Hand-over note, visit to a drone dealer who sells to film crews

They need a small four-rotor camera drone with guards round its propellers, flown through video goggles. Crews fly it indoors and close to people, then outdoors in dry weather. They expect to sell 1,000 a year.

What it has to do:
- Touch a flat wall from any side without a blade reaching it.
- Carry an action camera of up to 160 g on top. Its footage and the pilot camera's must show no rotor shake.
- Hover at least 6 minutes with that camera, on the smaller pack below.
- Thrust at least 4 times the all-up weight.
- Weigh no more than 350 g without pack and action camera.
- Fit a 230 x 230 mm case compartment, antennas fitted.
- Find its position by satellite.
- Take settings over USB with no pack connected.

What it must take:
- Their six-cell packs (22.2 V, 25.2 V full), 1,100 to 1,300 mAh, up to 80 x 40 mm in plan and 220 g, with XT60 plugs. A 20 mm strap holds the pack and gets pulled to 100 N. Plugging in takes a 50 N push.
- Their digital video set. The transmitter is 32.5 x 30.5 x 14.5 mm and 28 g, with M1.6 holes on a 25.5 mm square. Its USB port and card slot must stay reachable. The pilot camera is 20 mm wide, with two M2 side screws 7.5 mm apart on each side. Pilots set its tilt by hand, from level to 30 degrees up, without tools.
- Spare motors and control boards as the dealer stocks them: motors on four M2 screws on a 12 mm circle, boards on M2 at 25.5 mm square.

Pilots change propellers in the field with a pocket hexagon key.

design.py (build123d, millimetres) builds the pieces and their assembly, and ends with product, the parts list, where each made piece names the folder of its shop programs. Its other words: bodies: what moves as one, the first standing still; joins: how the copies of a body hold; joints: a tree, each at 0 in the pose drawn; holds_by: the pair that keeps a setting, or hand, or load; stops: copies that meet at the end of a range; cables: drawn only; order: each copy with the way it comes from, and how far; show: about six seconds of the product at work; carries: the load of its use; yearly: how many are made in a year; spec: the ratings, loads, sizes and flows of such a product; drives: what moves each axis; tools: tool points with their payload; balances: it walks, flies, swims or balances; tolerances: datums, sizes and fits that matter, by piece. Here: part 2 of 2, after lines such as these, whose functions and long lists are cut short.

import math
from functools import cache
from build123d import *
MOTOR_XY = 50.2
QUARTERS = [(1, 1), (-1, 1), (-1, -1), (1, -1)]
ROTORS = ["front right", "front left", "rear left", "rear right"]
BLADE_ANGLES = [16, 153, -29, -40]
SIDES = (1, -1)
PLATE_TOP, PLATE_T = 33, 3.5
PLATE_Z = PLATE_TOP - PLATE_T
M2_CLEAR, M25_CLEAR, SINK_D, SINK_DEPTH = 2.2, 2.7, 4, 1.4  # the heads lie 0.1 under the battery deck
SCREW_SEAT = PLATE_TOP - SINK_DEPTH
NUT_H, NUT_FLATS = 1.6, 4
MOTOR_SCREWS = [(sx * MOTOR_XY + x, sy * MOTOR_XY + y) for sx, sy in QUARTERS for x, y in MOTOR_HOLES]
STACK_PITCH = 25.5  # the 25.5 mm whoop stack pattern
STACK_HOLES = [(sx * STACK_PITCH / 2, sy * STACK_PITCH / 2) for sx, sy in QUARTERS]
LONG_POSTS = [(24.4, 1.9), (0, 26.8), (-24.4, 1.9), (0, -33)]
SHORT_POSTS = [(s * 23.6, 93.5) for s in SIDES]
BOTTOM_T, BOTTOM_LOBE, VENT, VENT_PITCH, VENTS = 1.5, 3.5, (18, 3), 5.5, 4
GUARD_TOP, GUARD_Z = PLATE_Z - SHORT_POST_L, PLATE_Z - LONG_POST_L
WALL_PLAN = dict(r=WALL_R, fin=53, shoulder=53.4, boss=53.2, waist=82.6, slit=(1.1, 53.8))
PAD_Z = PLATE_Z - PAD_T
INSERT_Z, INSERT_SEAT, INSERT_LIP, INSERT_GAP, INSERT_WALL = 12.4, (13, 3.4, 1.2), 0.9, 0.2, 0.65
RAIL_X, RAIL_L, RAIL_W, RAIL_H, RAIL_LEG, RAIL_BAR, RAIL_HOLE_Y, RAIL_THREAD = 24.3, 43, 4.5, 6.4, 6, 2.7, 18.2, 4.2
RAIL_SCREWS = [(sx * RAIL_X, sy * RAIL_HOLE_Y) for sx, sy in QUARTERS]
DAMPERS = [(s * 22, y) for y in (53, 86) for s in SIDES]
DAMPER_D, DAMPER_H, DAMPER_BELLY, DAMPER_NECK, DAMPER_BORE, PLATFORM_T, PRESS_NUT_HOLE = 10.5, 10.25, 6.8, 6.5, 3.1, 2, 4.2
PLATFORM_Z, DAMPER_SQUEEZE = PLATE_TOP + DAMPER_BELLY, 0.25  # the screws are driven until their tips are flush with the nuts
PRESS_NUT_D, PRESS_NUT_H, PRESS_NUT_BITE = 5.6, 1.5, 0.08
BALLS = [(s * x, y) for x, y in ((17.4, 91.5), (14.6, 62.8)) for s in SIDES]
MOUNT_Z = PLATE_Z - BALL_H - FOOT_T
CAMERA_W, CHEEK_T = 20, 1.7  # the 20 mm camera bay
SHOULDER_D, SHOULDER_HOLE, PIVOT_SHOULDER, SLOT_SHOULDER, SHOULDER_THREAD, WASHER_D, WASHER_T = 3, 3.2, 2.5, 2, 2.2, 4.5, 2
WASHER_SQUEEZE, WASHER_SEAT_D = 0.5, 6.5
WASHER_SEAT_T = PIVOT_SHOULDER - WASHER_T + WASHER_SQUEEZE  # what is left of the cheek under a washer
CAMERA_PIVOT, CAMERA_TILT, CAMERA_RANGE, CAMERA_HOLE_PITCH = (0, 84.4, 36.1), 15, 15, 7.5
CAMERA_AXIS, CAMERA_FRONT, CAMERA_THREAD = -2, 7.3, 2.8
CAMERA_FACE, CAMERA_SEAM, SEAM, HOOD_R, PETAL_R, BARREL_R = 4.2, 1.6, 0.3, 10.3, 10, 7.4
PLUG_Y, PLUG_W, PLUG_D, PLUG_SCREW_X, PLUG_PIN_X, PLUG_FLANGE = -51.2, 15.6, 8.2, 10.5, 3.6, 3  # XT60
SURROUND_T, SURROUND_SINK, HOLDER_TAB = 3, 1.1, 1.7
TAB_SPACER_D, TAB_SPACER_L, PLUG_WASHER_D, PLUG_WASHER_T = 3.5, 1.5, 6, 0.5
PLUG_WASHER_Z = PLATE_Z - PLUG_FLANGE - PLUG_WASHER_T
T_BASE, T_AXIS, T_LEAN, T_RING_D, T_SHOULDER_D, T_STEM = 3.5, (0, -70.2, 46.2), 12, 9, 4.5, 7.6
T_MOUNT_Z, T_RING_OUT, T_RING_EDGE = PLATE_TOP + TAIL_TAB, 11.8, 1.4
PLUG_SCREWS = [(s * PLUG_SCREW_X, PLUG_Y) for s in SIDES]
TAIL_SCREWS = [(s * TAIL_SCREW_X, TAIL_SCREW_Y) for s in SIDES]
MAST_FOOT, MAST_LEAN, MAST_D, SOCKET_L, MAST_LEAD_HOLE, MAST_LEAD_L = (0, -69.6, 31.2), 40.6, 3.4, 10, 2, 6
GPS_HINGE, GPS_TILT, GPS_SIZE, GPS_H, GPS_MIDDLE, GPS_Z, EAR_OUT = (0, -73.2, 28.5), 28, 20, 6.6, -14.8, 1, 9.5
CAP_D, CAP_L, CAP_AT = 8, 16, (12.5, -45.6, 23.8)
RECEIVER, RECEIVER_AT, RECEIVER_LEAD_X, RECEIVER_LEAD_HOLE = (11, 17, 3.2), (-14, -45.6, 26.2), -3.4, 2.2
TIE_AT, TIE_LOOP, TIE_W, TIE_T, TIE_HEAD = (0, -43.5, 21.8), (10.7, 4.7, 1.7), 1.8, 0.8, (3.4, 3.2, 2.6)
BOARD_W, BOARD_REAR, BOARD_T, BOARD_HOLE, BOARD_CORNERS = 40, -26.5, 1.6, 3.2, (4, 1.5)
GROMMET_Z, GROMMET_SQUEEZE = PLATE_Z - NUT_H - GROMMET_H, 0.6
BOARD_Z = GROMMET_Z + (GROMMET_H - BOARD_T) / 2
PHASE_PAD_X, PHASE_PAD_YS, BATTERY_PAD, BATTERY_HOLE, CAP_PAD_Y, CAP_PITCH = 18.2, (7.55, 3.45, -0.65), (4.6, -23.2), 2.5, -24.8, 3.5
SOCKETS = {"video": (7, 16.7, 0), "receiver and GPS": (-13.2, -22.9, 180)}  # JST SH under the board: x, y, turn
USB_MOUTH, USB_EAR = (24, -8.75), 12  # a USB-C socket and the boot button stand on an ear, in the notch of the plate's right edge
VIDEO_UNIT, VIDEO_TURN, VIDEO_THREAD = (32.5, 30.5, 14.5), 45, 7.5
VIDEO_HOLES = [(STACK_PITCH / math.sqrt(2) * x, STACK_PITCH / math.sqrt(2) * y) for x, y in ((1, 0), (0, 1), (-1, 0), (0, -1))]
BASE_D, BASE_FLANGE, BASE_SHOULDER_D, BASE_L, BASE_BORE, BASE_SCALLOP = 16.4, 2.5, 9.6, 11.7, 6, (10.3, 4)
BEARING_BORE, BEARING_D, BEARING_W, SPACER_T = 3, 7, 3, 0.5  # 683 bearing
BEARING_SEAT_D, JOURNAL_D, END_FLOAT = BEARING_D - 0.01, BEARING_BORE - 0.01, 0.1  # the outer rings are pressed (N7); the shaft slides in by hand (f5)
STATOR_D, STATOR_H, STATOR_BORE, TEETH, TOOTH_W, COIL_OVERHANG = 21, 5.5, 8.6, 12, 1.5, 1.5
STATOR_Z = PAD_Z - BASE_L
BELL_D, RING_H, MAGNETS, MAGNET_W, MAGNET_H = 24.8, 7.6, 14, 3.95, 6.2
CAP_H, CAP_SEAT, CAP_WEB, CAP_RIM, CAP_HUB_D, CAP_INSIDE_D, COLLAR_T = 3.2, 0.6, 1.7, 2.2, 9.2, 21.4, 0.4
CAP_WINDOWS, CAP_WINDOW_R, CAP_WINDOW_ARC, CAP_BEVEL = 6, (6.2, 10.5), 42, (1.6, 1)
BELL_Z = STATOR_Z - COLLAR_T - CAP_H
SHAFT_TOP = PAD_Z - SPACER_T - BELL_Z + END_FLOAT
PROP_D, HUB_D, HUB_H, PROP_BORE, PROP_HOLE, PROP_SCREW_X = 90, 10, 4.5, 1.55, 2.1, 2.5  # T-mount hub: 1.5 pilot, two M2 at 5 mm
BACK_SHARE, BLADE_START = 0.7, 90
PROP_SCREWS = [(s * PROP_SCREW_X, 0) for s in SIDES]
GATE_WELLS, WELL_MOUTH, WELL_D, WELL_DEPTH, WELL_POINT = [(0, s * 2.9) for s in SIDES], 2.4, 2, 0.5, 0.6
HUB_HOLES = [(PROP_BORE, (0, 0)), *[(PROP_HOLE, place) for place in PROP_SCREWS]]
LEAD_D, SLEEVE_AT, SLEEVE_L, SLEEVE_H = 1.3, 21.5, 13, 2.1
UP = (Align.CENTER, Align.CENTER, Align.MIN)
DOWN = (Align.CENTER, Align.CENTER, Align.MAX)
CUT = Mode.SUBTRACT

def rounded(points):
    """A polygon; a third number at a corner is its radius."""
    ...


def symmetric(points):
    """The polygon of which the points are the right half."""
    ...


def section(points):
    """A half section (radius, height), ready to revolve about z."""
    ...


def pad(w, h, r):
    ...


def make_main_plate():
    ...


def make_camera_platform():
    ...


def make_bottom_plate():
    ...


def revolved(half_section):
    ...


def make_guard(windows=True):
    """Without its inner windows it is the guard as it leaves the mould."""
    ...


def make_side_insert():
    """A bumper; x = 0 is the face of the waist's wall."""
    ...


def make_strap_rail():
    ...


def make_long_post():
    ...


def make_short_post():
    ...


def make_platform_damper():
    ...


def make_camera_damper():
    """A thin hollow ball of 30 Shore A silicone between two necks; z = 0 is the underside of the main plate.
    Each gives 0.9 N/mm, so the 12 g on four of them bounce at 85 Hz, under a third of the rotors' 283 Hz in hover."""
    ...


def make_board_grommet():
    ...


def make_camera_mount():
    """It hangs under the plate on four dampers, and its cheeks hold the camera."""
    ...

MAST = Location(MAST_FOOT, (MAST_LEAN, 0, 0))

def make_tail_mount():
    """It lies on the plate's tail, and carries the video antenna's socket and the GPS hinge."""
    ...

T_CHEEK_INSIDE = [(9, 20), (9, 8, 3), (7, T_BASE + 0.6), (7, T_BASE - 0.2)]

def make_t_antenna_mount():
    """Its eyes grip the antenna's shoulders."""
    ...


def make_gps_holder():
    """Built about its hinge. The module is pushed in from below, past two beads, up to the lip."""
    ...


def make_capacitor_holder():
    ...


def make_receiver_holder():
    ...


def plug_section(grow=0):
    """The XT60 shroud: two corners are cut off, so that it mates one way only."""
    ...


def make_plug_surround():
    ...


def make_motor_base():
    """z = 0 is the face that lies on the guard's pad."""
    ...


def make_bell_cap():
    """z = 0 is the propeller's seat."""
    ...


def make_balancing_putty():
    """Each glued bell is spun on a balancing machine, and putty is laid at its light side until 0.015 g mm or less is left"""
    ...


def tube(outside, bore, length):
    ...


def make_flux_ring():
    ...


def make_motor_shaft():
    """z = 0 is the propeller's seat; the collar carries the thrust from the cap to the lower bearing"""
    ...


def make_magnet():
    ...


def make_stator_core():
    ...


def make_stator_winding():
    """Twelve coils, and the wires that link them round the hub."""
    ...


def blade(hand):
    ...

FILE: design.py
def propeller(hand):
    """z = 0 is the hub's face on the bell. Two screws beside the pilot drive it, so neither sense of rotation undoes them."""
    with BuildPart() as prop:
        revolve(section([(0, 0), (HUB_D / 2 - 0.05, 0), (HUB_D / 2, -HUB_H / 2), (HUB_D / 2 - 0.05, -HUB_H), (0, -HUB_H)]), Axis.Z)
        with PolarLocations(0, 3, BLADE_START):
            add(blade(hand))
        for d, place in HUB_HOLES:
            with Locations(place):
                Cone(d / 2 + 0.05, d / 2, HUB_H, align=DOWN, mode=CUT)
        with Locations(*GATE_WELLS):
            add(revolved(section([(0, 0), (WELL_MOUTH / 2, 0), (WELL_D / 2, -WELL_DEPTH), (0, -WELL_DEPTH - WELL_POINT)])), mode=CUT)
    return prop.part


def make_propeller_ccw():
    return propeller(1)


def make_propeller_cw():
    return propeller(-1)


# ---------------------------------------------------------------- Electrics
def board_plan():
    half, (front, rear), (x, y) = BOARD_W / 2, BOARD_CORNERS, USB_MOUTH
    ear = [(half, y - USB_EAR / 2, 1), (x, y - USB_EAR / 2, 1), (x, y + USB_EAR / 2, 1), (half, y + USB_EAR / 2, 1)]
    with BuildSketch() as plan:
        add(rounded([(half, half, front), (-half, half, front), (-half, BOARD_REAR, rear), (half, BOARD_REAR, rear), *ear]))
        with Locations(*STACK_HOLES):
            Circle(BOARD_HOLE / 2, mode=CUT)
    return plan.sketch


def make_control_board():
    with BuildPart() as board:
        extrude(board_plan(), BOARD_T)
        with Locations(*[(s * BATTERY_PAD[0], BATTERY_PAD[1]) for s in SIDES]):
            Cylinder(BATTERY_HOLE / 2, BOARD_T, align=UP, mode=CUT)
    return board.part


CAMERA_HOLES = [(0, 0), (0, -CAMERA_HOLE_PITCH)]
FACING = Plane((0, 0, CAMERA_AXIS), (-1, 0, 0), (0, 1, 0))


def make_camera():
    """Built about its pivot, looking along y."""
    with BuildPart() as camera:
        with BuildSketch(FACING.offset(-12.2)) as body:
            Rectangle(CAMERA_W, 19)
            chamfer(body.vertices(), 2.4)
            fillet(body.vertices(), 1.5)
        extrude(amount=12.2 + CAMERA_FACE)
        with BuildSketch(Plane.YZ):
            Polygon((-12.3, 4.2), (-4, 7.6), (-12.3, 7.6), align=None)
        extrude(amount=CAMERA_W, both=True, mode=CUT)
        with BuildSketch(FACING.offset(CAMERA_SEAM)):
            Rectangle(CAMERA_W + 1, CAMERA_W + 1)
            add(offset(body.sketch_local, -SEAM, mode=Mode.PRIVATE), mode=CUT)
        extrude(amount=SEAM, mode=CUT)
        with BuildSketch(FACING.offset(CAMERA_SEAM + SEAM)):
            Circle(HOOD_R)
            Rectangle(CAMERA_W - 1.6, 2 * HOOD_R + 1, mode=Mode.INTERSECT)
        extrude(amount=CAMERA_FRONT - CAMERA_SEAM - SEAM)
        with BuildSketch():  # the hood's two petals fall back toward its sides
            Rectangle(2 * CAMERA_W, CAMERA_W)
            with Locations((0, CAMERA_FRONT - PETAL_R)):
                Circle(PETAL_R, mode=CUT)
            with Locations((0, CAMERA_FACE)):
                Rectangle(2 * CAMERA_W, CAMERA_W, align=(Align.CENTER, Align.MAX), mode=CUT)
        extrude(amount=CAMERA_W, both=True, mode=CUT)
        with Locations(FACING.offset(CAMERA_FRONT)):
            Cone(BARREL_R + 0.4, HOOD_R - 0.9, CAMERA_FRONT - CAMERA_FACE, align=DOWN, mode=CUT)
        with Locations(FACING.offset(CAMERA_FRONT - 0.8)):
            Cylinder(BARREL_R, CAMERA_FRONT - CAMERA_FACE, align=DOWN)
            Cylinder(6.6, 3.2, align=DOWN, mode=CUT)
        for side in SIDES:
            with BuildSketch(Plane.YZ.offset(side * CAMERA_W / 2)), Locations(*CAMERA_HOLES):
                Circle(1)
            extrude(amount=-side * CAMERA_THREAD, mode=CUT)
    return camera.part


def make_camera_lens():
    with BuildPart() as lens:
        with BuildSketch(Plane.XZ):
            with BuildLine():
                Polyline((0, -0.5), (0, -4), (6.6, -4), (6.6, -0.9), (6, -0.9), (5.8, -1.8), (3.2, -2), (2.8, -1.2))
                TangentArc((0, -0.5), (2.8, -1.2), tangent=(1, 0))
            make_face()
        revolve(axis=Axis.Z)
    return lens.part


def make_video_unit():
    length, width, high = VIDEO_UNIT
    with BuildPart() as unit:
        with BuildSketch():
            RectangleRounded(length, width, 4.4)
        extrude(amount=high)
        chamfer(unit.edges().filter_by(Plane.XY), 0.4)
        with Locations((-length / 2, 0, high / 2)), GridLocations(0, 2, 1, 10):  # cooling fins
            Box(2.4, 1, 9, mode=CUT)
        with BuildSketch(Plane.YZ.offset(length / 2)):  # USB-C and memory card
            with Locations((0, 6.6)):
                SlotOverall(8.9, 3.2)
            with Locations((0, 9.4)):
                Rectangle(11.4, 1.1)
        extrude(amount=-5, mode=CUT)
        with GridLocations(STACK_PITCH, STACK_PITCH, 2, 2):
            Cylinder(0.8, VIDEO_THREAD, align=UP, mode=CUT)
    return unit.part


def make_video_antenna():
    r, top = 8.3, 48.6
    with BuildPart() as antenna:
        with BuildSketch(Plane.XZ):
            with BuildLine():
                Polyline((0, top), (0, 0), (MAST_D / 2 - 0.3, 0), (MAST_D / 2, 0.3), (MAST_D / 2, 26.8), (2.5, 27), (2.5, 29), (4.2, 30.4),
                         (r - 0.5, 31), (r, 31.6), (r, 32.6), (r - 0.2, 32.8), (r, 33), (r - 0.2, top - 1.6), (r - 0.8, top - 0.9))
                TangentArc((0, top), (r - 0.8, top - 0.9), tangent=(1, 0))
            make_face()
        revolve(axis=Axis.Z)
        with Locations((0, 0, top)), PolarLocations(r + 0.5, 2, 155):
            Cylinder(1.4, 5, align=DOWN, mode=CUT)
    return antenna.part


def make_t_antenna():
    """Built about its dipole, which lies along x."""
    with BuildPart() as antenna:
        revolve(rounded([(0, 0), (29.8, 0), (29.8, 1.35, 1.2), (18.1, 1.35, 0.6), (18.1, 0.55), (13.4, 0.55), (11.8, T_SHOULDER_D / 2, 0.6), (0, T_SHOULDER_D / 2)]), Axis.X)
        mirror(about=Plane.YZ)
        extrude(Plane.XZ * symmetric([(0, 3.8, 30), (8.9, 2.4), (8.9, -2.6, 1), (4.2, -4.4, 4), (2.2, -T_STEM, 1)]), 2.4, both=True)
        with Locations(Location((0, 2.4, -3.2), (90, 0, 0))):
            Cylinder(0.5, 2, mode=CUT)
    return antenna.part


def make_gps_module():
    with BuildPart() as module:
        Box(GPS_SIZE, GPS_SIZE, GPS_H, align=UP)
        with BuildSketch(Plane.XY.offset(GPS_H)):  # the ceramic patch antenna
            RectangleRounded(GPS_SIZE - 2.4, GPS_SIZE - 2.4, 1)
        extrude(amount=0.4)
    return module.part


def make_battery_plug():
    """z = 0 is the flange's face under the main plate."""
    with BuildPart() as plug:
        extrude(plug_section(), 10)
        extrude(Pos(Z=2.5) * plug_section(-0.8), 8, mode=CUT)
        with BuildSketch():
            SlotCenterToCenter(2 * PLUG_SCREW_X, PLUG_D - 1)
            with Locations(*[(s * PLUG_SCREW_X, 0) for s in SIDES]):
                Circle(M25_CLEAR / 2, mode=CUT)
        extrude(amount=-PLUG_FLANGE)
        Box(13.4, 6.4, PLUG_FLANGE + 2, align=DOWN)
        with Locations(*[(s * PLUG_PIN_X, 0) for s in SIDES]):
            Cylinder(1.75, 20, mode=CUT)
    return plug.part


def make_plug_pin():
    with BuildPart() as pin:
        revolve(section([(0, 9), (1.75, 9, 0.9), (1.75, -PLUG_FLANGE - 2), (2.1, -PLUG_FLANGE - 2), (2.1, -9.6), (0, -9.6)]), Axis.Z)
        with Locations((0, 0, 9)):
            Box(0.4, 4, 4, align=DOWN, mode=CUT)
            Box(4, 0.4, 4, align=DOWN, mode=CUT)
    return pin.part


def make_capacitor():
    r = CAP_D / 2
    with BuildPart() as can:
        revolve(section([(0, 0), (r, 0, 0.5), (r, CAP_L - 3), (r - 0.4, CAP_L - 2.4), (r, CAP_L - 1.8), (r, CAP_L, 0.5), (0, CAP_L)]), Axis.Z)
    return can.part


def make_receiver():
    w, length, h = RECEIVER
    with BuildPart() as receiver:
        extrude(Plane.XZ * pad(w, h, 0.6), -length)
    return receiver.part


def make_lead_sleeve():
    with BuildPart() as sleeve:
        with BuildSketch(Plane.YZ):
            SlotOverall(3 * LEAD_D + 1.2, SLEEVE_H)
            SlotOverall(3 * LEAD_D + 0.5, LEAD_D + 0.2, mode=CUT)
        extrude(amount=SLEEVE_L)
    return sleeve.part


def make_cable_tie():
    """It binds the GPS and antenna leads to the battery pair, on the centre line and outside the propellers' discs"""
    w, h, r = TIE_LOOP
    with BuildPart() as tie:
        with BuildSketch(Plane.XZ):
            RectangleRounded(w + 2 * TIE_T, h + 2 * TIE_T, r + TIE_T)
            RectangleRounded(w, h, r, mode=CUT)
        extrude(amount=TIE_W / 2, both=True)
        with Locations((0, 0, h / 2)):
            Box(*TIE_HEAD, align=UP)
    return tie.part


# ---------------------------------------------------------------- Fasteners
def screw(d, length, head, key):
    """head: its half section above the bearing face."""
    high = head[-1][1]
    with BuildPart() as part:
        revolve(section([(0, -length), (d * 0.38, -length), (d / 2, d * 0.12 - length), (d / 2, 0), *head, (0, high)]), Axis.Z)
        with BuildSketch(Plane.XY.offset(high)):
            RegularPolygon(key / 2, 6, major_radius=False)
        extrude(amount=-0.6 * high, mode=CUT)
    return part.part


def make_button_screw(d, length):
    r, high = {2: (1.75, 1.3), 2.5: (2.35, 1.4)}[d]
    return screw(d, length, [(r, 0), (r, 0.45 * high, 0.5), (0.55 * r, high)], 1.5)


def make_cap_screw(d, length):
    r = {1.6: 1.5, 2: 1.9}[d]
    return screw(d, length, [(r, 0), (r, d - 0.15), (r - 0.15, d)], 1.5)


def make_platform_screw():
    return screw(3, 15, [(4.4, 0), (4.4, 0.8, 0.5), (3.2, 1.6, 4), (2, 2)], 2)


def make_shoulder_screw(shoulder):
    """z = 0 is the end of its shoulder."""
    r = WASHER_D / 2
    with BuildPart() as part:
        revolve(section([(0, -SHOULDER_THREAD), (0.76, -SHOULDER_THREAD), (1, 0.24 - SHOULDER_THREAD), (1, 0), (SHOULDER_D / 2, 0), (SHOULDER_D / 2, shoulder),
                         (r, shoulder), (r, shoulder + 0.5, 0.4), (0.55 * r, shoulder + 1), (0, shoulder + 1)]), Axis.Z)
        with BuildSketch(Plane.XY.offset(shoulder + 1)):
            RegularPolygon(0.75, 6, major_radius=False)
        extrude(amount=-0.8, mode=CUT)
    return part.part


def make_nut(d, flats, high):
    with BuildPart() as nut:
        with BuildSketch():
            RegularPolygon(flats / 2, 6, major_radius=False)
            Circle(d / 2, mode=CUT)
        extrude(amount=high)
    return nut.part


def make_lock_nut():
    with BuildPart() as nut:
        add(make_nut(2, NUT_FLATS, NUT_H))
        revolve(section([(1, NUT_H), (1.9, NUT_H), (1.6, NUT_H + 0.6), (1, NUT_H + 0.6)]), Axis.Z)
    return nut.part


def make_press_nut():
    """A broaching nut for laminate. Its knurl, 4.7 across, cuts its own splines in the hole, and is not drawn"""
    shank, r = (PRESS_NUT_HOLE + PRESS_NUT_BITE) / 2, PRESS_NUT_D / 2
    with BuildPart() as nut:
        revolve(section([(1.5, -PRESS_NUT_H), (shank - 0.2, -PRESS_NUT_H), (shank, 0.2 - PRESS_NUT_H), (shank, 0), (r, 0), (r, PRESS_NUT_H), (1.5, PRESS_NUT_H)]), Axis.Z)
    return nut.part


# ---------------------------------------------------------------- Places
OVER = (180, 0, 0)
MOTORS = [Location((sx * MOTOR_XY, sy * MOTOR_XY, 0)) for sx, sy in QUARTERS]
BELLS = [m * Location((0, 0, BELL_Z), (0, 0, a - BLADE_START)) for m, a in zip(MOTORS, BLADE_ANGLES)]
ARMS = [m * Rot(Z=225 + 90 * k) for k, m in enumerate(MOTORS)]
CAMERA = Location(CAMERA_PIVOT, (CAMERA_TILT, 0, 0))
PIVOTS, SLOT_PINS = ([CAMERA * Location((s * CAMERA_W / 2, y, z), (0, s * 90, 0)) for s in SIDES] for y, z in CAMERA_HOLES)
GPS = Location(GPS_HINGE, (GPS_TILT, 0, 0))
BEARING_ZS = (STATOR_Z, PAD_Z - SPACER_T - BEARING_W)


def at(places, z, turn=(0, 0, 0)):
    return [Location((x, y, z), turn) for x, y in places]


if __name__ == "__main__":
    m2 = {length: make_button_screw(2, length) for length in (4, 7, 8, 12)}
    nut, lock_nut, plug_nut, press_nut = make_nut(2, NUT_FLATS, NUT_H), make_lock_nut(), make_nut(2.5, 5, 2), make_press_nut()
    long_m2, video_screw, plug_screw, platform_screw = make_cap_screw(2, 18), make_cap_screw(1.6, 8), make_button_screw(2.5, 14), make_platform_screw()
    insert, rail, long_post, short_post = make_side_insert(), make_strap_rail(), make_long_post(), make_short_post()
    damper, ball, grommet, pin, sleeve = make_platform_damper(), make_camera_damper(), make_board_grommet(), make_plug_pin(), make_lead_sleeve()
    base, core, winding, cap = make_motor_base(), make_stator_core(), make_stator_winding(), make_bell_cap()
    ring, shaft, magnet = make_flux_ring(), make_motor_shaft(), make_magnet()
    inner, outer, spacer = tube(4.3, BEARING_BORE, BEARING_W), tube(BEARING_D, 4.6, BEARING_W), tube(4.2, 2.1, SPACER_T)
    clockwise, anticlockwise, washer = make_propeller_cw(), make_propeller_ccw(), tube(WASHER_D, SHOULDER_D, WASHER_T)
    tab_spacer, plug_washer, putty = tube(TAB_SPACER_D, 2.6, TAB_SPACER_L), tube(PLUG_WASHER_D, M25_CLEAR, PLUG_WASHER_T), make_balancing_putty()
    pivot_screw, slot_screw = make_shoulder_screw(PIVOT_SHOULDER), make_shoulder_screw(SLOT_SHOULDER)
    assembly = Compound(children=[
        Location((0, 0, PLATE_Z)) * make_main_plate(),  # Main plate-1
        Location((0, 0, 0)) * make_guard(),  # Guard-1
        Location((0, 0, PLATFORM_Z)) * make_camera_platform(),  # Camera platform-1
        Location((0, 0, GUARD_Z - BOTTOM_T)) * make_bottom_plate(),  # Bottom plate-1
        *[Rot(Z=a) * Location((WALL_PLAN["waist"], 0, INSERT_Z)) * insert for a in (0, 180)],  # Side insert
        *[Location((s * RAIL_X, 0, PLATE_TOP)) * rail for s in SIDES],  # Strap rail
        *[p * long_post for p in at(LONG_POSTS, GUARD_Z)],  # Long post
        *[p * short_post for p in at(SHORT_POSTS, GUARD_TOP)],  # Short post
        *[p * damper for p in at(DAMPERS, PLATE_TOP)],  # Platform damper
        *[p * platform_screw for p in at(DAMPERS, PLATE_TOP + DAMPER_H - DAMPER_SQUEEZE)],  # Platform screw
        *[p * press_nut for p in at(DAMPERS, PLATE_Z, OVER)],  # Press nut
        *[p * ball for p in at(BALLS, PLATE_Z)],  # Camera damper
        Location((0, 0, MOUNT_Z)) * make_camera_mount(),  # Camera mount-1
        CAMERA * make_camera(),  # Camera-1
        CAMERA * FACING.offset(CAMERA_FRONT).location * make_camera_lens(),  # Camera lens-1
        *[p * Pos(Z=WASHER_SEAT_T - WASHER_SQUEEZE / 2) * washer for p in PIVOTS],  # Camera washer
        *[p * pivot_screw for p in PIVOTS],  # Camera pivot screw
        *[p * slot_screw for p in SLOT_PINS],  # Camera screw
        Location((0, 0, BOARD_Z)) * make_control_board(),  # Control board-1
        *[p * grommet for p in at(STACK_HOLES, GROMMET_Z)],  # Board grommet
        *[p * m2[12] for p in at(STACK_HOLES, SCREW_SEAT)],  # Board screw
        *[p * nut for p in at(STACK_HOLES, PLATE_Z - NUT_H)],  # Board nut
        *[p * lock_nut for p in at(STACK_HOLES, GROMMET_Z + GROMMET_SQUEEZE, OVER)],  # Board lock nut
        Location((0, 0, GUARD_Z), (0, 0, VIDEO_TURN)) * make_video_unit(),  # Video unit-1
        *[p * video_screw for p in at(VIDEO_HOLES, GUARD_Z - BOTTOM_T, OVER)],  # Video screw
        Location((0, PLUG_Y, PLATE_Z)) * make_battery_plug(),  # Battery plug-1
        *[Location((s * PLUG_PIN_X, PLUG_Y, PLATE_Z)) * pin for s in SIDES],  # Plug pin
        Location((0, PLUG_Y, PLATE_TOP)) * make_plug_surround(),  # Plug surround-1
        *[p * plug_screw for p in at(PLUG_SCREWS, PLATE_TOP + SURROUND_T - SURROUND_SINK)],  # Plug screw
        *[p * plug_washer for p in at(PLUG_SCREWS, PLUG_WASHER_Z)],  # Plug washer
        *[p * tab_spacer for p in at(PLUG_SCREWS, PLUG_WASHER_Z, OVER)],  # Tab spacer
        *[p * plug_nut for p in at(PLUG_SCREWS, PLUG_WASHER_Z - TAB_SPACER_L, (180, 0, 30))],  # Plug nut
        Location(CAP_AT) * make_capacitor_holder(),  # Capacitor holder-1
        Location(CAP_AT, (-90, 0, 0)) * make_capacitor(),  # Capacitor-1
        Location(RECEIVER_AT) * make_receiver_holder(),  # Receiver holder-1
        Location(RECEIVER_AT) * make_receiver(),  # Receiver-1
        Location((0, 0, 0)) * make_tail_mount(),  # Tail mount-1
        Location((0, 0, T_MOUNT_Z)) * make_t_antenna_mount(),  # T antenna mount-1
        Location(T_AXIS, (T_LEAN, 0, 0)) * make_t_antenna(),  # T antenna-1
        MAST * make_video_antenna(),  # Video antenna-1
        *[p * m2[12] for p in at(TAIL_SCREWS, T_MOUNT_Z + T_CHEEK_INSIDE[-1][1])],  # Tail screw
        *[p * lock_nut for p in at(TAIL_SCREWS, PLATE_Z, OVER)],  # Tail nut
        GPS * make_gps_holder(),  # GPS holder-1
        GPS * Location((0, GPS_MIDDLE, GPS_Z)) * make_gps_module(),  # GPS module-1
        GPS * Location((EAR_OUT - 1, 0, 0), (0, 90, 0)) * long_m2,  # GPS screw-1
        GPS * Plane.YZ.offset(-EAR_OUT).location * nut,  # GPS nut-1
        *[p * m2[7] for p in at(RAIL_SCREWS, PLATE_Z, OVER)],  # Rail screw
        *[p * m2[7] for p in at(LONG_POSTS + SHORT_POSTS, SCREW_SEAT)],  # Post screw
        *[p * m2[7] for p in at(LONG_POSTS, GUARD_Z - BOTTOM_T, OVER)],  # Bottom screw
        *[p * long_m2 for p in at(SHORT_POSTS, GUARD_Z, OVER)],  # Guard screw
        *[p * m2[8] for p in at(MOTOR_SCREWS, SCREW_SEAT)],  # Motor screw
        *[m * Pos(Z=PAD_Z) * base for m in MOTORS],  # Motor base
        *[m * Pos(Z=STATOR_Z) * core for m in MOTORS],  # Stator core
        *[m * Pos(Z=STATOR_Z) * winding for m in MOTORS],  # Stator winding
        *[m * Pos(Z=z) * outer for m in MOTORS for z in BEARING_ZS],  # Bearing outer ring
        *[m * Pos(Z=z) * inner for m in MOTORS for z in BEARING_ZS],  # Bearing inner ring
        *[b * cap for b in BELLS],  # Bell cap
        *[b * shaft for b in BELLS],  # Motor shaft
        *[b * Pos(Z=CAP_RIM) * ring for b in BELLS],  # Flux ring
        *[b * Location((0, 0, CAP_H), (0, 0, 360 * k / MAGNETS)) * magnet for b in BELLS for k in range(MAGNETS)],  # Magnet
        *[b * Location((0, 0, CAP_WEB), (0, 0, 180 / CAP_WINDOWS)) * putty for b in BELLS],  # Balancing putty
        *[b * Pos(Z=SHAFT_TOP) * spacer for b in BELLS],  # Shaft spacer
        *[b * Pos(Z=SHAFT_TOP + SPACER_T) * m2[4] for b in BELLS],  # Shaft screw
        *[b * clockwise for b in BELLS[0::2]],  # Propeller CW
        *[b * anticlockwise for b in BELLS[1::2]],  # Propeller CCW
        *[b * p * m2[7] for b in BELLS for p in at(PROP_SCREWS, -HUB_H, OVER)],  # Propeller screw
        *[a * Location((SLEEVE_AT, 0, PLATE_Z - SLEEVE_H / 2)) * sleeve for a in ARMS],  # Lead sleeve
        Location(TIE_AT) * make_cable_tie(),  # Cable tie-1
    ])


# ---------------------------------------------------------------- Product
def copies(name, first, last=None):
    return [f"{name}-{k}" for k in (range(first, last + 1) if last else range(1, first + 1))]


def of_motor(name, k, each=1):
    return copies(name, k * each + 1, (k + 1) * each)


def made(folder, material, finish, **more):
    return {"folder": folder, "material": material, "finish": finish, **more}


def bought(name, finish, material, grams, **more):
    return {"bought": name, "finish": finish, "material": material, "grams": grams, **more}


def thread(male, d, start, end):
    return {"male": male, "d": d, "pitch": {1.6: 0.35, 2: 0.4, 3: 0.5}[d], "from": start, "to": end}


def steel_screw(kind, d, length):
    return {"bought": f"{kind} M{d}x{length}", "finish": "stainless steel", "material": "steel", "threads": [thread(True, d, [0, 0, 0], [0, 0, -length])]}


def shoulder_screw(shoulder):
    return {"bought": f"nylon-patch low-head shoulder screw {SHOULDER_D} x {shoulder}, M2", "finish": "stainless steel", "material": "steel",
            "threads": [thread(True, 2, [0, 0, 0], [0, 0, -SHOULDER_THREAD])]}


def button(length, patch=True):
    """A dry nylon patch locks the thread, because liquid locker crazes the polycarbonate of guard and propellers."""
    return steel_screw("nylon-patch " * patch + "button head socket screw", 2, length)


CARBON = "phenolic laminate"
ALLOY, BLACK, SOFT = "aluminium 7075-T6", "#161618 anodised aluminium", "#1b1b1d plastic"
STATOR = "wound stator 2105.5, 12 slots, for a 2650 KV brushless motor, 25 V 25 A"
CAMERA_NAME, PLUG_NAME = "FPV camera, 20 mm, 4K, for the digital video unit", "XT60 flanged male plug, 60 A"
PROPELLERS = ["Propeller CW-1", "Propeller CCW-1", "Propeller CW-2", "Propeller CCW-2"]

PIECES = {
    "Main plate": made("main_plate", CARBON, "#2b2b2e plastic"),
    "Camera platform": made("camera_platform", CARBON, "#2b2b2e plastic"),
    "Bottom plate": made("bottom_plate", CARBON, "#2b2b2e plastic"),
    "Guard": made("guard", "PC", "#222225 plastic"),
    "Side insert": made("side_insert", "TPU", "#e0303a plastic"),
    "Strap rail": made("strap_rail", ALLOY, BLACK),
    "Long post": made("long_post", ALLOY, BLACK),
    "Short post": made("short_post", ALLOY, BLACK),
    "Platform damper": made("platform_damper", "rubber NR", "black rubber"),
    "Camera damper": made("camera_damper", "silicone", "black rubber"),
    "Board grommet": made("board_grommet", "silicone", "black rubber"),
    "Camera mount": made("camera_mount", "PA12", SOFT),
    "Tail mount": made("tail_mount", "TPU", SOFT),
    "T antenna mount": made("t_antenna_mount", "TPU", SOFT),

    "GPS holder": made("gps_holder", "TPU", SOFT),
    "Capacitor holder": made("capacitor_holder", "TPU", SOFT),
    "Receiver holder": made("receiver_holder", "TPU", SOFT),
    "Plug surround": made("plug_surround", "PA12", SOFT),
    "Motor base": made("motor_base", ALLOY, BLACK),
    "Bell cap": made("bell_cap", ALLOY, BLACK),
    "Flux ring": made("flux_ring", "mild steel S235", "blackened steel"),
    "Motor shaft": made("motor_shaft", "stainless steel 420", "stainless steel"),
    "Propeller CW": made("propeller_cw", "PC", "clear"),
    "Propeller CCW": made("propeller_ccw", "PC", "clear"),
    "Control board": made("control_board", "FR4", "black plastic"),
    "Stator core": bought(STATOR, "#6f7a52 paint", "electrical steel", 5.2),
    "Stator winding": bought(STATOR, "copper", "copper", 3.4),
    "Magnet": bought("arc magnet N52SH 4 x 0.75 x 6.2", "nickel", "neodymium", 0.14),
    "Bearing outer ring": {"bought": "BEARING 683"},
    "Bearing inner ring": {"bought": "BEARING 683"},
    "Camera washer": bought("rubber washer 3 x 4.5 x 2, NBR 70", "black rubber", "rubber NBR", 0.022),
    "Balancing putty": bought("balancing putty, two-part epoxy resin", "#3a6fb0 plastic", "resin", 0.006),
    "Cable tie": bought("cable tie 1.8 x 71", SOFT, "PA6", 0.08),
    "Tab spacer": bought("spacer sleeve 2.6 x 3.5 x 1.5", "brass", "brass", 0.05),
    "Shaft spacer": bought("shim washer 2.1 x 4.2 x 0.5", "brass", "brass", 0.04),
    "Camera": bought(CAMERA_NAME, "#303033 plastic", "plastic", 7.3,
                     threads=[thread(False, 2, [s * CAMERA_W / 2, y, z], [s * (CAMERA_W / 2 - CAMERA_THREAD), y, z]) for s in SIDES for y, z in CAMERA_HOLES]),
    "Camera lens": bought(CAMERA_NAME, "#07090d plastic", "glass", 1),
    "Video unit": bought("digital video transmitter 5.8 GHz, 7.4 to 26.4 V", "#2a2a2c paint", "aluminium", 28,
                         threads=[thread(False, 1.6, [x, y, 0], [x, y, VIDEO_THREAD]) for x, y in STACK_HOLES]),
    "Video antenna": bought("video antenna 2.4 / 5.8 GHz with its coaxial lead", "#2e2e31 plastic", "plastic", 3),
    "T antenna": bought("T dipole antenna 2.4 GHz with its coaxial lead", SOFT, "plastic", 1.5),
    "GPS module": bought("GPS module 20 x 20, 5 V, with patch antenna", "#0e0e10 plastic", "ceramic", 6),
    "Receiver": bought("radio receiver 2.4 GHz, 5 V, in shrink sleeve", "#30343a plastic", "plastic", 1),
    "Capacitor": bought("electrolytic capacitor 330 uF 35 V low ESR, 8 x 16", "#15151a plastic", "aluminium", 1.4),
    "Battery plug": bought(PLUG_NAME, "#141415 plastic", "PA6", 2),
    "Plug pin": bought(PLUG_NAME, "gold", "brass", 1.3),
    "Lead sleeve": bought("self-adhesive cloth cable sleeve", "#202022 plastic", "fabric", 0.05),
    "Camera pivot screw": shoulder_screw(PIVOT_SHOULDER), "Camera screw": shoulder_screw(SLOT_SHOULDER), "Shaft screw": button(4),
    "Rail screw": button(7), "Post screw": button(7), "Bottom screw": button(7),
    "Propeller screw": button(7), "Motor screw": button(8), "Board screw": button(12, patch=False), "Tail screw": button(12, patch=False),
    "Platform screw": steel_screw("nylon-patch wide-head socket screw", 3, 15),
    # Guard, GPS, video and plug screws are bought with the same locking patch, which their standard names leave out
    "Guard screw": {"bought": "ISO4762 M2x18"}, "GPS screw": {"bought": "ISO4762 M2x18"}, "Video screw": {"bought": "ISO4762 M1.6x8"},
    "Plug screw": {"bought": "ISO7380 M2.5x14", "finish": "stainless steel"}, "Plug nut": {"bought": "ISO4032 M2.5"}, "Plug washer": {"bought": "ISO7089 M2.5"},
    "Press nut": bought("knurled broaching nut M3 for laminate, 4.2 hole", "zinc steel", "steel", 0.3, threads=[thread(False, 3, [0, 0, -PRESS_NUT_H], [0, 0, PRESS_NUT_H])]),
    "Board nut": {"bought": "ISO4032 M2"}, "Board lock nut": {"bought": "ISO10511 M2"}, "Tail nut": {"bought": "ISO10511 M2"}, "GPS nut": {"bought": "ISO4032 M2"},
}

ABOVE, BELOW, RIGHT, LEFT, AHEAD, BEHIND = [0, 0, 1], [0, 0, -1], [1, 0, 0], [-1, 0, 0], [0, 1, 0], [0, -1, 0]


def point(place, x, y, z):
    return [round(v, 2) for v in (place * Pos(x, y, z)).position]


def way(place, x, y, z):
    return [round(v, 4) for v in (place * Pos(x, y, z)).position - place.position]


def put(names, side, travel):
    return {"put": [names] if isinstance(names, str) else names, "from": side, "travel": travel}


def group(name, first, *steps):
    return {"group": name, "steps": [{"put": [first] if isinstance(first, str) else first}, *steps]}


def rotor(k):
    each = {"Bell cap": 1, "Motor shaft": 1, "Flux ring": 1, "Magnet": MAGNETS, "Balancing putty": 1, "Shaft spacer": 1, "Shaft screw": 1, "Bearing inner ring": 2, "Propeller screw": 2}
    return [copy for name, count in each.items() for copy in of_motor(name, k, count)] + [PROPELLERS[k]]


def motor_joins(k):
    n = k + 1
    return [[f"Stator core-{n}", f"Motor base-{n}", "glue"], [f"Motor shaft-{n}", f"Bell cap-{n}", "press"], [f"Flux ring-{n}", f"Bell cap-{n}", "glue"],
            *[[magnet, f"Flux ring-{n}", "glue"] for magnet in of_motor("Magnet", k, MAGNETS)],
            *[[ring, f"Motor base-{n}", "press"] for ring in of_motor("Bearing outer ring", k, 2)],
            [f"Balancing putty-{n}", f"Bell cap-{n}", "glue"], [f"Lead sleeve-{n}", "Main plate-1", "glue"]]


def motor_steps(k):
    n = k + 1
    bearing = lambda j: [f"Bearing outer ring-{2 * k + j}", f"Bearing inner ring-{2 * k + j}"]
    return [group(f"bell {n}", f"Bell cap-{n}", put(f"Motor shaft-{n}", ABOVE, 20), put(f"Flux ring-{n}", ABOVE, 25), put(of_motor("Magnet", k, MAGNETS), ABOVE, 20),
                  {"put": [f"Balancing putty-{n}"], "in_place": "poured"}),
            group(f"motor {n}", f"Motor base-{n}", put(bearing(1), BELOW, 10), put(bearing(2), ABOVE, 10), put([f"Stator core-{n}", f"Stator winding-{n}"], BELOW, 15),
                  put(f"@bell {n}", BELOW, 25), put(f"Shaft spacer-{n}", ABOVE, 10), put(f"Shaft screw-{n}", ABOVE, 10)),
            put(f"@motor {n}", BELOW, 35), put(of_motor("Motor screw", k, 4), ABOVE, 15)]


ORDER = [
    {"put": ["Main plate-1"]},
    put(copies("Press nut", 4), BELOW, 10),
    put(copies("Long post", 4) + copies("Short post", 2), BELOW, 20), put(copies("Post screw", 6), ABOVE, 12),
    put(copies("Strap rail", 2), ABOVE, 10), put(copies("Rail screw", 4), BELOW, 12),
    put(["Battery plug-1", *copies("Plug pin", 2)], BELOW, 15), put("Plug surround-1", ABOVE, 12), put(copies("Plug screw", 2), ABOVE, 18),
    put(copies("Plug washer", 2), BELOW, 12),
    group("capacitor", "Capacitor holder-1", put("Capacitor-1", AHEAD, 12)), put("@capacitor", BELOW, 15),
    group("receiver", "Receiver holder-1", put("Receiver-1", AHEAD, 12)), put("@receiver", BELOW, 15),
    put(copies("Tab spacer", 2), BELOW, 12), put(copies("Plug nut", 2), BELOW, 12),
    put(copies("Board screw", 4), ABOVE, 16), put(copies("Board nut", 4), BELOW, 14),
    group("board", "Control board-1", put(copies("Board grommet", 4), ABOVE, 10)), put("@board", BELOW, 15), put(copies("Board lock nut", 4), BELOW, 8),
    group("camera", "Camera mount-1", put(["Camera-1", "Camera lens-1"], AHEAD, 30),
          *[put(f"{name}-{n}", side, 12) for n, side in ((1, RIGHT), (2, LEFT)) for name in ("Camera washer", "Camera pivot screw", "Camera screw")],
          put(copies("Camera damper", 4), ABOVE, 8)),
    put("@camera", BELOW, 35),
    group("platform", "Camera platform-1", put(copies("Platform damper", 4), BELOW, 10)), put("@platform", ABOVE, 20), put(copies("Platform screw", 4), ABOVE, 20),
    group("GPS", "GPS holder-1", put("GPS module-1", way(GPS, *BELOW), 12), put("GPS nut-1", LEFT, 6)),
    group("tail", "Tail mount-1", put("Video antenna-1", way(MAST, *ABOVE), 15), put("@GPS", way(GPS, *BEHIND), 15), put("GPS screw-1", RIGHT, 22)),
    put("@tail", ABOVE, 25),
    group("T antenna", "T antenna mount-1", put("T antenna-1", ABOVE, 15)), put("@T antenna", ABOVE, 30),
    put(copies("Tail screw", 2), ABOVE, 25), put(copies("Tail nut", 2), BELOW, 8),
    {"put": ["Cable tie-1"], "in_place": "tied"},
    group("guard", "Guard-1", put("Side insert-1", RIGHT, 25), put("Side insert-2", LEFT, 25)), put("@guard", BELOW, 40), put(copies("Guard screw", 2), BELOW, 22),
    *[step for k in range(4) for step in motor_steps(k)],
    put(copies("Lead sleeve", 4), BELOW, 5),
    group("video", "Bottom plate-1", put("Video unit-1", ABOVE, 10), put(copies("Video screw", 4), BELOW, 12)), put("@video", BELOW, 25), put(copies("Bottom screw", 4), BELOW, 12),
    put(PROPELLERS, BELOW, 15), put(copies("Propeller screw", 8), BELOW, 12),
]


def cable(d, finish, *corners, start="frame"):
    """A lead that is rounded through the middle of each leg between its corners."""
    legs = [(Vector(a), Vector(b)) for a, b in zip(corners, corners[1:])]
    places = [legs[0][0], *[(a + b) / 2 for a, b in legs[1:-1]], legs[-1][1]]
    return {"d": d, "finish": finish, "through": [["frame" if k else start, [round(v, 2) for v in place], [round(v, 3) for v in (b - a).normalized()]]
                                                  for k, (place, (a, b)) in enumerate(zip(places, legs))]}


def side_by_side(count, pitch, corners):
    """The corners of each of several wires that follow one way."""
    points = [Vector(p) for p in corners]
    sides = [(b - a).cross(Vector(ABOVE)).normalized() for a, b in zip(points, points[1:])]
    mitres = [(a + b) / (1 + a.dot(b)) for a, b in zip(sides[:1] + sides, sides + sides[-1:])]
    return [[p + side * pitch * (k - (count - 1) / 2) for p, side in zip(points, mitres)] for k in range(count)]


def harness(*corners):
    """Four wires at their socket's 1 mm pitch."""
    return [cable(SIGNAL_D, WIRE, *wire) for wire in side_by_side(4, 1, corners)]


def motor_leads(k):
    """From the winding, through the sleeve under the arm, and along the board's underside to their holes."""
    coil_z, sleeve_z, hole_z, turn = STATOR_Z + STATOR_H + COIL_OVERHANG + LEAD_D / 2, PLATE_Z - SLEEVE_H / 2, BOARD_Z - LEAD_D / 2, Rot(Z=90 * k)
    run_z = hole_z - 0.9
    arm = [(7.6, coil_z), (11.5, coil_z), (SLEEVE_AT - 4, sleeve_z), (SLEEVE_AT + 4, sleeve_z), (SLEEVE_AT + SLEEVE_L - 2.6, sleeve_z), (SLEEVE_AT + SLEEVE_L + 2.6, sleeve_z), (40.7, run_z)]
    trunk = [point(ARMS[k], r, 0, z) for r, z in arm] + [point(turn, PHASE_PAD_X, y, run_z) for y in (16, 11)]
    first, second, third = PHASE_PAD_YS
    ends = [[(PHASE_PAD_X + s * LEAD_D, y + 3.5, run_z), (PHASE_PAD_X, y, hole_z)] for s, y in ((1, second), (0, first), (-1, third))]
    return [cable(LEAD_D, WIRE, *wire[:-1], *[point(turn, *p) for p in end]) for wire, end in zip(side_by_side(3, LEAD_D, trunk), ends)]


def battery_lead(side, finish):
    """The shroud's square side is plus."""
    (x, y), z = BATTERY_PAD, BOARD_Z - POWER_D / 2
    return cable(POWER_D, finish, *[(side * x, y, z) for x, y in ((PLUG_PIN_X, PLUG_Y + 2.1), (PLUG_PIN_X, -46), (PLUG_PIN_X, -41), (5.2, -36.5), (5.2, -28), (x, y))])


def socket(name, across, out):
    """A point so far beside the middle of a socket's mouth, and so far in front of it."""
    x, y, turn = SOCKETS[name]
    return point(Location((x, y, BOARD_Z), (0, 0, turn)), across, 2.6 + out, -1.5)


def video_wire(across):
    """It turns back over the video unit to its rear face: inside the bay, and long enough to be plugged before the bay is closed."""
    x, y, z = socket("video", across, 1.8)
    face, over, low = x - VIDEO_UNIT[1] / 2 / math.sin(math.radians(VIDEO_TURN)), GUARD_Z + VIDEO_UNIT[2] + SIGNAL_D / 2, 14
    return cable(SIGNAL_D, WIRE, socket("video", across, 0), (x, y, z), (x, y, over), (x, y - 3.6, over), (x, face + 3, over), (x, face - 3, over), (x, face - 3, low), (x, face, low))


WIRE, RED_WIRE, POWER_D, SIGNAL_D, RADIO = "black rubber", "#c0281e plastic", 3.4, 0.7, "receiver and GPS"
VIDEO = Location((0, 0, GUARD_Z + VIDEO_UNIT[2] - 0.7), (0, 0, VIDEO_TURN))
T_ANTENNA = Location(T_AXIS, (T_LEAN, 0, 0))

# Electrics. A six-cell pack (22.2 V, 25.2 V full) plugs into the XT60; pulling it is the hard stop, and the radio's arm switch cuts the four drives.
#   VBAT 22.2 V: XT60 -> 14 AWG pair -> battery holes, two shunts and the four bridges. The capacitor, a ceramic at each half bridge and a suppressor
#     hold it under the MOSFETs' 40 V. 7.5 A in hover at 660 g, 44 A steady, 100 A for seconds at full throttle. The pack is not fitted. As on all such
#     aircraft no fuse lies in its lead; the processor measures its current and voltage, and warns the pilot before the cells run down.
#   +12V, 2.5 A, step-down converter and 2 A fuse: the video unit alone (1.25 A, six wires), which feeds the camera (coaxial lead).
#   +9V, 0.6 A, step-down converter: the four gate drivers alone (0.05 A).
#   +5V, 0.6 A, step-down converter. It or the USB-C socket feeds +4V5 through a diode: receiver and GPS (four wires each, one serial port each).
#     A TVS array at the USB-C socket guards its data and configuration lines.
#   +3V3, 0.2 A, linear regulator from +4V5: flight processor, motion sensor, barometer, log memory and the four motor processors.
#   Each motor: three 22 AWG leads from its own bridge of six MOSFETs; no brake, no encoder (the bridge senses the windings' back-EMF).
#     They are soldered from below, through the open bay, before the video unit closes it.
#   Antennas: coaxial leads from the video unit and from the receiver.
CABLES = [
    *[lead for k in range(4) for lead in motor_leads(k)],
    battery_lead(-1, RED_WIRE), battery_lead(1, WIRE),
    # The capacitor's legs
    *[cable(0.6, "tin", *[(CAP_AT[0] + s * CAP_PITCH / 2, y, CAP_AT[2]) for y in (CAP_AT[1] + CAP_L, CAP_PAD_Y - 1, CAP_PAD_Y)]) for s in SIDES],
    # Video, receiver and GPS harnesses; the last runs through the tie and along the wall between the rear rings
    *[video_wire(k - 2.5) for k in range(6)],
    *harness(socket(RADIO, 2, 0), socket(RADIO, 2, 4), Vector(socket(RADIO, 2, 7)) + (0, 0, 2)),
    *harness(socket(RADIO, -2, 0), socket(RADIO, -2, 3.5), (-7, -35, 19.8), (-1, -40, 19.9), (-1, -47, 19.8), (-1, -50, 19.3), (-1, -66, 19.3),
             point(GPS, -1, -8, -5), point(GPS, -1, -8, GPS_Z)),
    # Coaxial leads of the camera (slack for its tilt and its dampers), the video antenna and the T antenna
    cable(1.4, WIRE, point(CAMERA, 0, -12.2, -5), point(CAMERA, 0, -18, -5), (0, 62, 19.8), (-2, 50, 20), (-7, 36, 22), (-10.5, 19.5, 19), point(VIDEO, 5, VIDEO_UNIT[1] / 2, 0), start="camera"),
    cable(1.4, WIRE, MAST_FOOT, point(MAST, 0, 0, -4), point(MAST, 0, 0, -9), (1.9, -58, 19), (1.9, -50, 19), (1.9, -46, 20.2), (1.9, -41, 20.2), (4.8, -36, 19.3), (4.8, -28, 19.3),
          (-13, -21.5, 19), point(VIDEO, -VIDEO_UNIT[0] / 2, -6, 0)),
    cable(0.8, WIRE, point(T_ANTENNA, 0, 0, 0.3 - T_STEM), point(T_ANTENNA, 0, 0, -T_STEM - 4), (-12, -68, 35), (-15, -64, 27.5), (-17.4, -56, RECEIVER_AT[2]),
          point(Pos(RECEIVER_AT), RECEIVER_LEAD_X, -5, 0), point(Pos(RECEIVER_AT), RECEIVER_LEAD_X, 0, 0)),
]

ROTOR_SPIN = [-1, 1, -1, 1]

product = {
    "name": "3.5-inch cinewhoop quadcopter",
    "yearly": 1000,
    "pieces": PIECES,
    "bodies": {"frame": ["Main plate-1"], **{f"{name} rotor": rotor(k) for k, name in enumerate(ROTORS)},
               "camera": ["Camera-1", "Camera lens-1", *copies("Camera pivot screw", 2), *copies("Camera screw", 2), *copies("Camera washer", 2)]},
    "joins": [*[join for k in range(4) for join in motor_joins(k)],
              *[[nut, "Main plate-1", "press"] for nut in copies("Press nut", 4)],
              *[[insert, "Guard-1", "glue"] for insert in copies("Side insert", 2)],
              *[[damper, "Camera platform-1", "snap"] for damper in copies("Platform damper", 4)],
              *[[damper, plate, "snap"] for damper in copies("Camera damper", 4) for plate in ("Camera mount-1", "Main plate-1")],
              *[[grommet, "Control board-1", "snap"] for grommet in copies("Board grommet", 4)],
              ["GPS module-1", "GPS holder-1", "snap"], ["T antenna-1", "T antenna mount-1", "snap"],
              ["Capacitor-1", "Capacitor holder-1", "press"], ["Receiver-1", "Receiver holder-1", "press"], ["Video antenna-1", "Tail mount-1", "press"]],
    "joints": [*[{"name": name, "type": "hinge", "on": "frame", "moves": f"{name} rotor", "at": point(motor, 0, 0, STATOR_Z), "axis": ABOVE} for name, motor in zip(ROTORS, MOTORS)],
               {"name": "camera tilt", "type": "hinge", "on": "frame", "moves": "camera", "at": list(CAMERA_PIVOT), "axis": RIGHT, "range": [-CAMERA_RANGE, CAMERA_RANGE],
                "holds_by": ["Camera washer-1", "Camera mount-1"]}],
    "stops": [{"joint": "camera tilt", "at": s * CAMERA_RANGE, "between": ["Camera screw-1", "Camera mount-1"]} for s in SIDES],
    # 3.6 mN m an ampere: 11 A steady, 25 A at the peak. A rotor hovers at 17,000 rpm and 0.015 N m, and lifts 9 N at 40,000 rpm.
    "drives": [{"joint": name, "by": [f"Stator core-{k + 1}", f"Flux ring-{k + 1}"], "rated": 0.04, "peak": 0.09, "speed": 240000} for k, name in enumerate(ROTORS)],
    "tools": [{"on": "Camera platform-1", "at": [0, 68, PLATFORM_Z + PLATFORM_T], "payload_kg": 0.16}],
    "balances": True,  # it flies
    "carries": [{"on": ["Camera platform-1"], "newtons": 1.6}, {"on": ["Main plate-1"], "newtons": 2.2}],
    # The bearings' shoulders and the shaft's end set the rotor's end float.
    "tolerances": {"Motor base": {"features": [{"at": [(BASE_BORE + BEARING_SEAT_D) / 4, 0, z], "place": 0.03} for z in (-SPACER_T - BEARING_W, BEARING_W - BASE_L)]},
                   "Motor shaft": {"features": [{"at": [JOURNAL_D / 2 - 0.3, 0, SHAFT_TOP], "place": 0.05}]}},
    "cables": CABLES,
    "order": ORDER,
    "show": [{"move": {"camera tilt": -CAMERA_RANGE}, "seconds": 0.7}, {"move": {"camera tilt": CAMERA_RANGE}, "seconds": 1},
             *[{"move": {name: 360 * turns * spin for name, spin in zip(ROTORS, ROTOR_SPIN)}, "seconds": seconds, "steady": True} for turns, seconds in ((1, 1.3), (7, 3))]],
    "spec": {"grams": 280, "volts": 22.2, "mates": [["Control board-1", f"holes {STACK_PITCH}"], ["Motor base-1", "PCD 12"]],
             # Full thrust, the battery strap's pull, and the push that mates the battery's plug
             "loads": [{"on": "Motor base-1", "newtons": 10, "way": ABOVE}, {"on": "Strap rail-1", "newtons": 100, "way": ABOVE}, {"on": "Battery plug-1", "newtons": 50, "way": BELOW}]},
}
